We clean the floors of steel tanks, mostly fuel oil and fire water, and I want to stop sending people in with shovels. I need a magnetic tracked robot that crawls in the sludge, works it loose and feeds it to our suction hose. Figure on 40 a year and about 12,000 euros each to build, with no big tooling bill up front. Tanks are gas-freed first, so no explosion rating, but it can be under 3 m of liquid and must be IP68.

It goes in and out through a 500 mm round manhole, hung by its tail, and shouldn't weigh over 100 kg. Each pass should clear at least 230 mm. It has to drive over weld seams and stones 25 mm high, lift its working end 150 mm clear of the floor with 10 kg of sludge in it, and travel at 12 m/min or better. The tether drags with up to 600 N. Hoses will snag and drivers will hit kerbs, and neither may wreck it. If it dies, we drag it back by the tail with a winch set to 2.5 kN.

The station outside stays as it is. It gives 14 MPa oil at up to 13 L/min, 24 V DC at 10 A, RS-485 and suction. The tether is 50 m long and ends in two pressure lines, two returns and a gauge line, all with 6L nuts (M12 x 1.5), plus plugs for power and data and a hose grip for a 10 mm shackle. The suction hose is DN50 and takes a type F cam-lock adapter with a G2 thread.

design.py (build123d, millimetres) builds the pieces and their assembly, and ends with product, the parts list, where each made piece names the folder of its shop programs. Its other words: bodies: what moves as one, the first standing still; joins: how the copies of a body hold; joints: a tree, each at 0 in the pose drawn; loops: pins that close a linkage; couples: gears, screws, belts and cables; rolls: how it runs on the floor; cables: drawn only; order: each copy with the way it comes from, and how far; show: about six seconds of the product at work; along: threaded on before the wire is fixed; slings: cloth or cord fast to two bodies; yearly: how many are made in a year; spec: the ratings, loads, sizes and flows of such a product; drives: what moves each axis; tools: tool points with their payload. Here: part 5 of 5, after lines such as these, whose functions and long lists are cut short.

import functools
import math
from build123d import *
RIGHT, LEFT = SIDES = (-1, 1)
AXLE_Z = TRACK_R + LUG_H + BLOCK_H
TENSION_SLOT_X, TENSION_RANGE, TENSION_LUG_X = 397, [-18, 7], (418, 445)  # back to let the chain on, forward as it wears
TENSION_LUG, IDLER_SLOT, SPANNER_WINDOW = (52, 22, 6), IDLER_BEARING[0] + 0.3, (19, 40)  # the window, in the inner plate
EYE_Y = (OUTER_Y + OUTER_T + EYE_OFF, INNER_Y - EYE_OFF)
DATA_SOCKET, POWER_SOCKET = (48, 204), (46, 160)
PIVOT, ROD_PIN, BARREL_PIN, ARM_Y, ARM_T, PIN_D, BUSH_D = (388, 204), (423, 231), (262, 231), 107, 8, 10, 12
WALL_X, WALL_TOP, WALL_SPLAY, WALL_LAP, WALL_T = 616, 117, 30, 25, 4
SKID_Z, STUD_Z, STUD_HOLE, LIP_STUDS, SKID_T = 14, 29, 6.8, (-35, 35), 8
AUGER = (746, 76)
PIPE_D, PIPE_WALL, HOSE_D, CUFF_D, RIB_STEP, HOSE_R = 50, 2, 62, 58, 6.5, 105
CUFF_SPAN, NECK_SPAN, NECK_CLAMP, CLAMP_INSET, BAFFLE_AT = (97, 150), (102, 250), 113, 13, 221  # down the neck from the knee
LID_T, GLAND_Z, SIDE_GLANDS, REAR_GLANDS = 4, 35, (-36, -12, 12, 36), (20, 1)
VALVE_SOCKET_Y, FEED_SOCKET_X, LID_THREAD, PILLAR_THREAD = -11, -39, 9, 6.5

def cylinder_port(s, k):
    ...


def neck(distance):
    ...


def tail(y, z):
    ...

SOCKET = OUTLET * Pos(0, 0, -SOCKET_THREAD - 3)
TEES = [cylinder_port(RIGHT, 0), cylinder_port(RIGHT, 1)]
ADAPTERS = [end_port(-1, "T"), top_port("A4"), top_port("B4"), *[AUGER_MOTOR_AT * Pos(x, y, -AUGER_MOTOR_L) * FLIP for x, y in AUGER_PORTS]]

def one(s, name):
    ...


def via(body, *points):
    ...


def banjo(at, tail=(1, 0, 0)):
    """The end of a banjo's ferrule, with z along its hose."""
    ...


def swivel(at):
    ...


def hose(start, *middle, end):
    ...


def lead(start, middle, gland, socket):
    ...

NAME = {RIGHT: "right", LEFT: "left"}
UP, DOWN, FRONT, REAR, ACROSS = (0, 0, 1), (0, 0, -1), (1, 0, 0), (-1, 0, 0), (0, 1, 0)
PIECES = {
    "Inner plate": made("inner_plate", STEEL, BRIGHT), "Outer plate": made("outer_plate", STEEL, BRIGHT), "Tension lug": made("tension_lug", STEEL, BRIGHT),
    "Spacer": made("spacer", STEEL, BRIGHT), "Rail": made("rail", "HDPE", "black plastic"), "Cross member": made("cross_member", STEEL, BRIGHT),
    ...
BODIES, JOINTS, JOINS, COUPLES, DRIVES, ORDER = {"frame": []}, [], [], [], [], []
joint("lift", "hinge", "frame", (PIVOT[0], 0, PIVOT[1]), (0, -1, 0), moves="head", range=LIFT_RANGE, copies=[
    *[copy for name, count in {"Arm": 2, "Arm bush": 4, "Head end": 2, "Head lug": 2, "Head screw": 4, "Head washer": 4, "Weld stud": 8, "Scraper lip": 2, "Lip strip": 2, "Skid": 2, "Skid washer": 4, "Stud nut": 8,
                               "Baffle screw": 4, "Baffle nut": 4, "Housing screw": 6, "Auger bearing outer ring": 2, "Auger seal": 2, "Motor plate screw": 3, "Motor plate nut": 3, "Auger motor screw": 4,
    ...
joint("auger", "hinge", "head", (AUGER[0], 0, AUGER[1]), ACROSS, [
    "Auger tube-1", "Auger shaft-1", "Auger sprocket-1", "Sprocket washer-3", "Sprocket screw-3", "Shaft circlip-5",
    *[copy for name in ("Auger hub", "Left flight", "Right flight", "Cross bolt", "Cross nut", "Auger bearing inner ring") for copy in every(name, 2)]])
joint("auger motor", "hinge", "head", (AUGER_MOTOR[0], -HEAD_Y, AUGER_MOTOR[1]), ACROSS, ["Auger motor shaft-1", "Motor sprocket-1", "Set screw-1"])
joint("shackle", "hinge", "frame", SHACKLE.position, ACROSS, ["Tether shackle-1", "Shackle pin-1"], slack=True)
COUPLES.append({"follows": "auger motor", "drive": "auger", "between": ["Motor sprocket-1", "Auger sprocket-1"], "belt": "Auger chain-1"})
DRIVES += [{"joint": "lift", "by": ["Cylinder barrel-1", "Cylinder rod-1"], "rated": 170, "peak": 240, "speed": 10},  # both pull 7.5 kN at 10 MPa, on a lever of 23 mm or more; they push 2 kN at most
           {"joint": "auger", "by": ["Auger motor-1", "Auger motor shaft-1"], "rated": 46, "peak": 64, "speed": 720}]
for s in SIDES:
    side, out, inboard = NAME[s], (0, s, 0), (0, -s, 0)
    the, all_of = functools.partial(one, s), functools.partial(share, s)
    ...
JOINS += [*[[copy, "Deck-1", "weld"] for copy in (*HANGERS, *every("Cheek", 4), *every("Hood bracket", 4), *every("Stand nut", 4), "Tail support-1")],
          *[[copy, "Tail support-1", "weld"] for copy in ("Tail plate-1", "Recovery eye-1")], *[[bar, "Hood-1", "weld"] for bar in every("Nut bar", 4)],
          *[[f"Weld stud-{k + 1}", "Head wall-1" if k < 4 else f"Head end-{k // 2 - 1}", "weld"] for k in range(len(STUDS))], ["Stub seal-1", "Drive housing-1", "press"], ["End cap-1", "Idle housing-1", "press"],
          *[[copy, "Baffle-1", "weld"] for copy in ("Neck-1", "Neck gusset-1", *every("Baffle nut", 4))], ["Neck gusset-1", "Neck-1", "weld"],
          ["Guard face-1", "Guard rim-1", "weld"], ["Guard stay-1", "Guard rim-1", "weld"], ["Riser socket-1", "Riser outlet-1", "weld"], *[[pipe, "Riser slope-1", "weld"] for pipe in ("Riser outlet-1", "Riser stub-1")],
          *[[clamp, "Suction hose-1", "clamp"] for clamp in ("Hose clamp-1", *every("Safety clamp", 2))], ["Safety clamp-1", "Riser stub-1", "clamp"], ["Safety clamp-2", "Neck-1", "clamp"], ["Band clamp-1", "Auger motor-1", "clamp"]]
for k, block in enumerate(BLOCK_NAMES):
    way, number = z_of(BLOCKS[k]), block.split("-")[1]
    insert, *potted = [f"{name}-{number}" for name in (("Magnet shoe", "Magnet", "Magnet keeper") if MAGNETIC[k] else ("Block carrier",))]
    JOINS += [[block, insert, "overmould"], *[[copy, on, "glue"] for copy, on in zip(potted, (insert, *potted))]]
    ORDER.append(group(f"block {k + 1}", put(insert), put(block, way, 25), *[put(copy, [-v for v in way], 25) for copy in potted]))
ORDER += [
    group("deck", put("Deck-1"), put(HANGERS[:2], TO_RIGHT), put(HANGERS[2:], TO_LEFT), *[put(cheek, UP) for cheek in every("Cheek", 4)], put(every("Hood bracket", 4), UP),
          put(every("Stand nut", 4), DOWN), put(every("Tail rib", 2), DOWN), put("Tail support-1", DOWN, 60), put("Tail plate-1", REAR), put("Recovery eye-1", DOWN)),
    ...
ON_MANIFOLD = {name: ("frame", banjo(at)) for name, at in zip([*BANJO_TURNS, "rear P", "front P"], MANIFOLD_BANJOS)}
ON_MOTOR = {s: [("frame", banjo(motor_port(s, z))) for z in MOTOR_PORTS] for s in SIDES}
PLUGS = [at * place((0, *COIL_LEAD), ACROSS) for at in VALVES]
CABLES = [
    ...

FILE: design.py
    hose(ON_MANIFOLD["B2"], via("frame", (69, -15, 219, -0.3, 1, -0.1), (76, 45, 181, 0.7, 0.9, -1), (91, 60, 130, 0, 0, -1)), end=ON_MOTOR[RIGHT][0]),
    hose(ON_MANIFOLD["A3"], via("frame", (254, -133, 260, 1, 0.3, 1)), end=("right barrel", banjo(TEES[1]))),
    hose(ON_MANIFOLD["B3"], via("frame", (215, -62, 236, 1.1, 0.1, 0.7), (229, -66, 250, 0.8, -0.8, 1.3), (238, -84, 265, 0.4, -0.8, 0.3)), end=("right barrel", banjo(TEES[0]))),
    *[hose(("right barrel", banjo(TEES[k], (0, -1, 0))), via("frame", arch), end=("left barrel", banjo(cylinder_port(LEFT, k))))
      for k, arch in enumerate([(298, 1, 284, -0.1, 1, 0), (317, 2, 280, -0.4, 1, -0.5)])],
    hose(("frame", swivel(ADAPTERS[1])), via("frame", (218, -73, 323, 0.4, 1, 0.6), (295, 35, 333, 1, 0.6, -0.2), (400, 60, 306, 1, 0, -0.2)),
         via("head", (520, 54, 254, 0.9, -0.2, -1), (566, 49, 160, 0.6, 0, -1), (600, 52, 129, 1, 0.3, -0.2), (676, 49, 163, 1, -0.1, 0.6), (737, 55, 189, 1, -0.6, 0.3)), end=("head", swivel(ADAPTERS[4]))),

    hose(("frame", swivel(ADAPTERS[2])), via("frame", (230, -43, 319, 0.7, 1, 0.4), (304, 40, 297, 1, 0.7, -0.7), (380, 63, 251, 1, 0, -0.4), (470, 60, 236, 1, 0.1, 0)),
         via("head", (640, 60, 238, 1, 0.1, -0.3), (704, 59, 204, 1, -0.8, -0.9)), end=("head", swivel(ADAPTERS[3]))),
    lead(swivel(tail(*DATA_SOCKET)), [(-30, 14, 200, 0, -1, -0.2), (-58, -42, 174, -0.4, -1, -0.6), (-49, -79, 156, 1, -0.6, -0.2), (13, -58, 178, 0.6, 1, 0.5), (30, 72, 214, 0.4, 1, 0.2)], 4, (FEED_SOCKET_X, REAR_GLANDS[0])),
    lead(swivel(tail(*POWER_SOCKET)), [(-25, 12, 160, 0, -1, -0.1), (-41, -48, 154, 0.2, -1, -0.1), (-18, -72, 156, 1, -0.3, 0.2), (31, -44, 184, 0.3, 1, 0.5), (38, 60, 214, 0.3, 1, 0.2)], 5, (FEED_SOCKET_X, REAR_GLANDS[1])),
    *[lead(PLUGS[k], way, k, (SIDE_GLANDS[k], VALVE_SOCKET_Y)) for k, way in enumerate([
        [(79, -15, 236, 0.1, 1, 0.7), (93, 6, 240, 1, 0.5, -0.2)], [(113, -16, 233, -0.1, 1, 0.6), (123, 6, 237, 1.2, 0.8, -0.2)],
        [(147, -15, 232, -0.2, 1, 0.4), (154, 8, 232, 1, 1, -0.5)], [(181, -16, 232, -0.3, 1, 0.5), (183, 3, 234, 0.5, 1, -0.3)]])]]

product = {
    "name": "Magnetic tracked dredging robot",
    "yearly": 40,
    "pieces": PIECES, "bodies": BODIES, "joins": JOINS, "joints": JOINTS, "couples": COUPLES, "drives": DRIVES, "cables": CABLES, "order": ORDER,
    "loops": [{"between": [f"{NAME[s]} rod", "head"], "at": [ROD_PIN[0], s * ARM_Y, ROD_PIN[1]], "axis": list(ACROSS)} for s in SIDES],
    "slings": [["Suction hose-1", "head", "frame"]],
    "rolls": {"along": list(FRONT), "wheels": [[f"{NAME[s]} track", one(s, "Drive sprocket")] for s in SIDES]},
    "tools": [{"on": "Head top-1", "at": [AUGER[0], 0, AUGER[1]], "payload_kg": 10}],
    "show": [{"move": {"lift": 30}, "seconds": 1.5}, {"move": {"roll": 200}, "seconds": 1.2}, {"move": {"lift": -2, "auger": 360}, "seconds": 1.5},
             {"move": {"roll": 550, "auger": 1800}, "seconds": 2.5, "steady": True}],
    "spec": {"grams": 80000, "volts": 24, "watts": 72, "ip": 68,
             "mates": [["Riser socket-1", "G2"]],
             "flows": [{"of": "water", "bar": 0.8, "in": list(neck(NECK_SPAN[1] - PIPE_D / 2).position), "out": list((SOCKET * Pos(0, 0, -33)).position), "bore": 40}],
             "loads": [{"on": "Recovery eye-1", "newtons": 2500, "way": list(REAR)},  # dragged on locked tracks, against its magnets; a snagged tether pulls 2300 here
                       {"on": "Head wall-1", "newtons": 2300, "way": list(REAR), "at": [WALL_X + WALL_T, 0, STUD_Z]},  # driven into a kerb
                       {"on": "Riser socket-1", "newtons": 2300, "way": list(REAR)},  # all that the tracks can pull, on a snagged hose
                       {"on": "Tension lug-1", "newtons": 2460, "way": list(REAR), "at": [TENSION_LUG_X[0] + TENSION_LUG[2], -EYE_Y[0], AXLE_Z]},  # a track stalled in reverse
                       {"on": "Tail plate-1", "newtons": 600, "way": list(REAR)},  # the tether's drag, should its grip slip
                       {"in": "Manifold-1", "bar": 160}]},
}
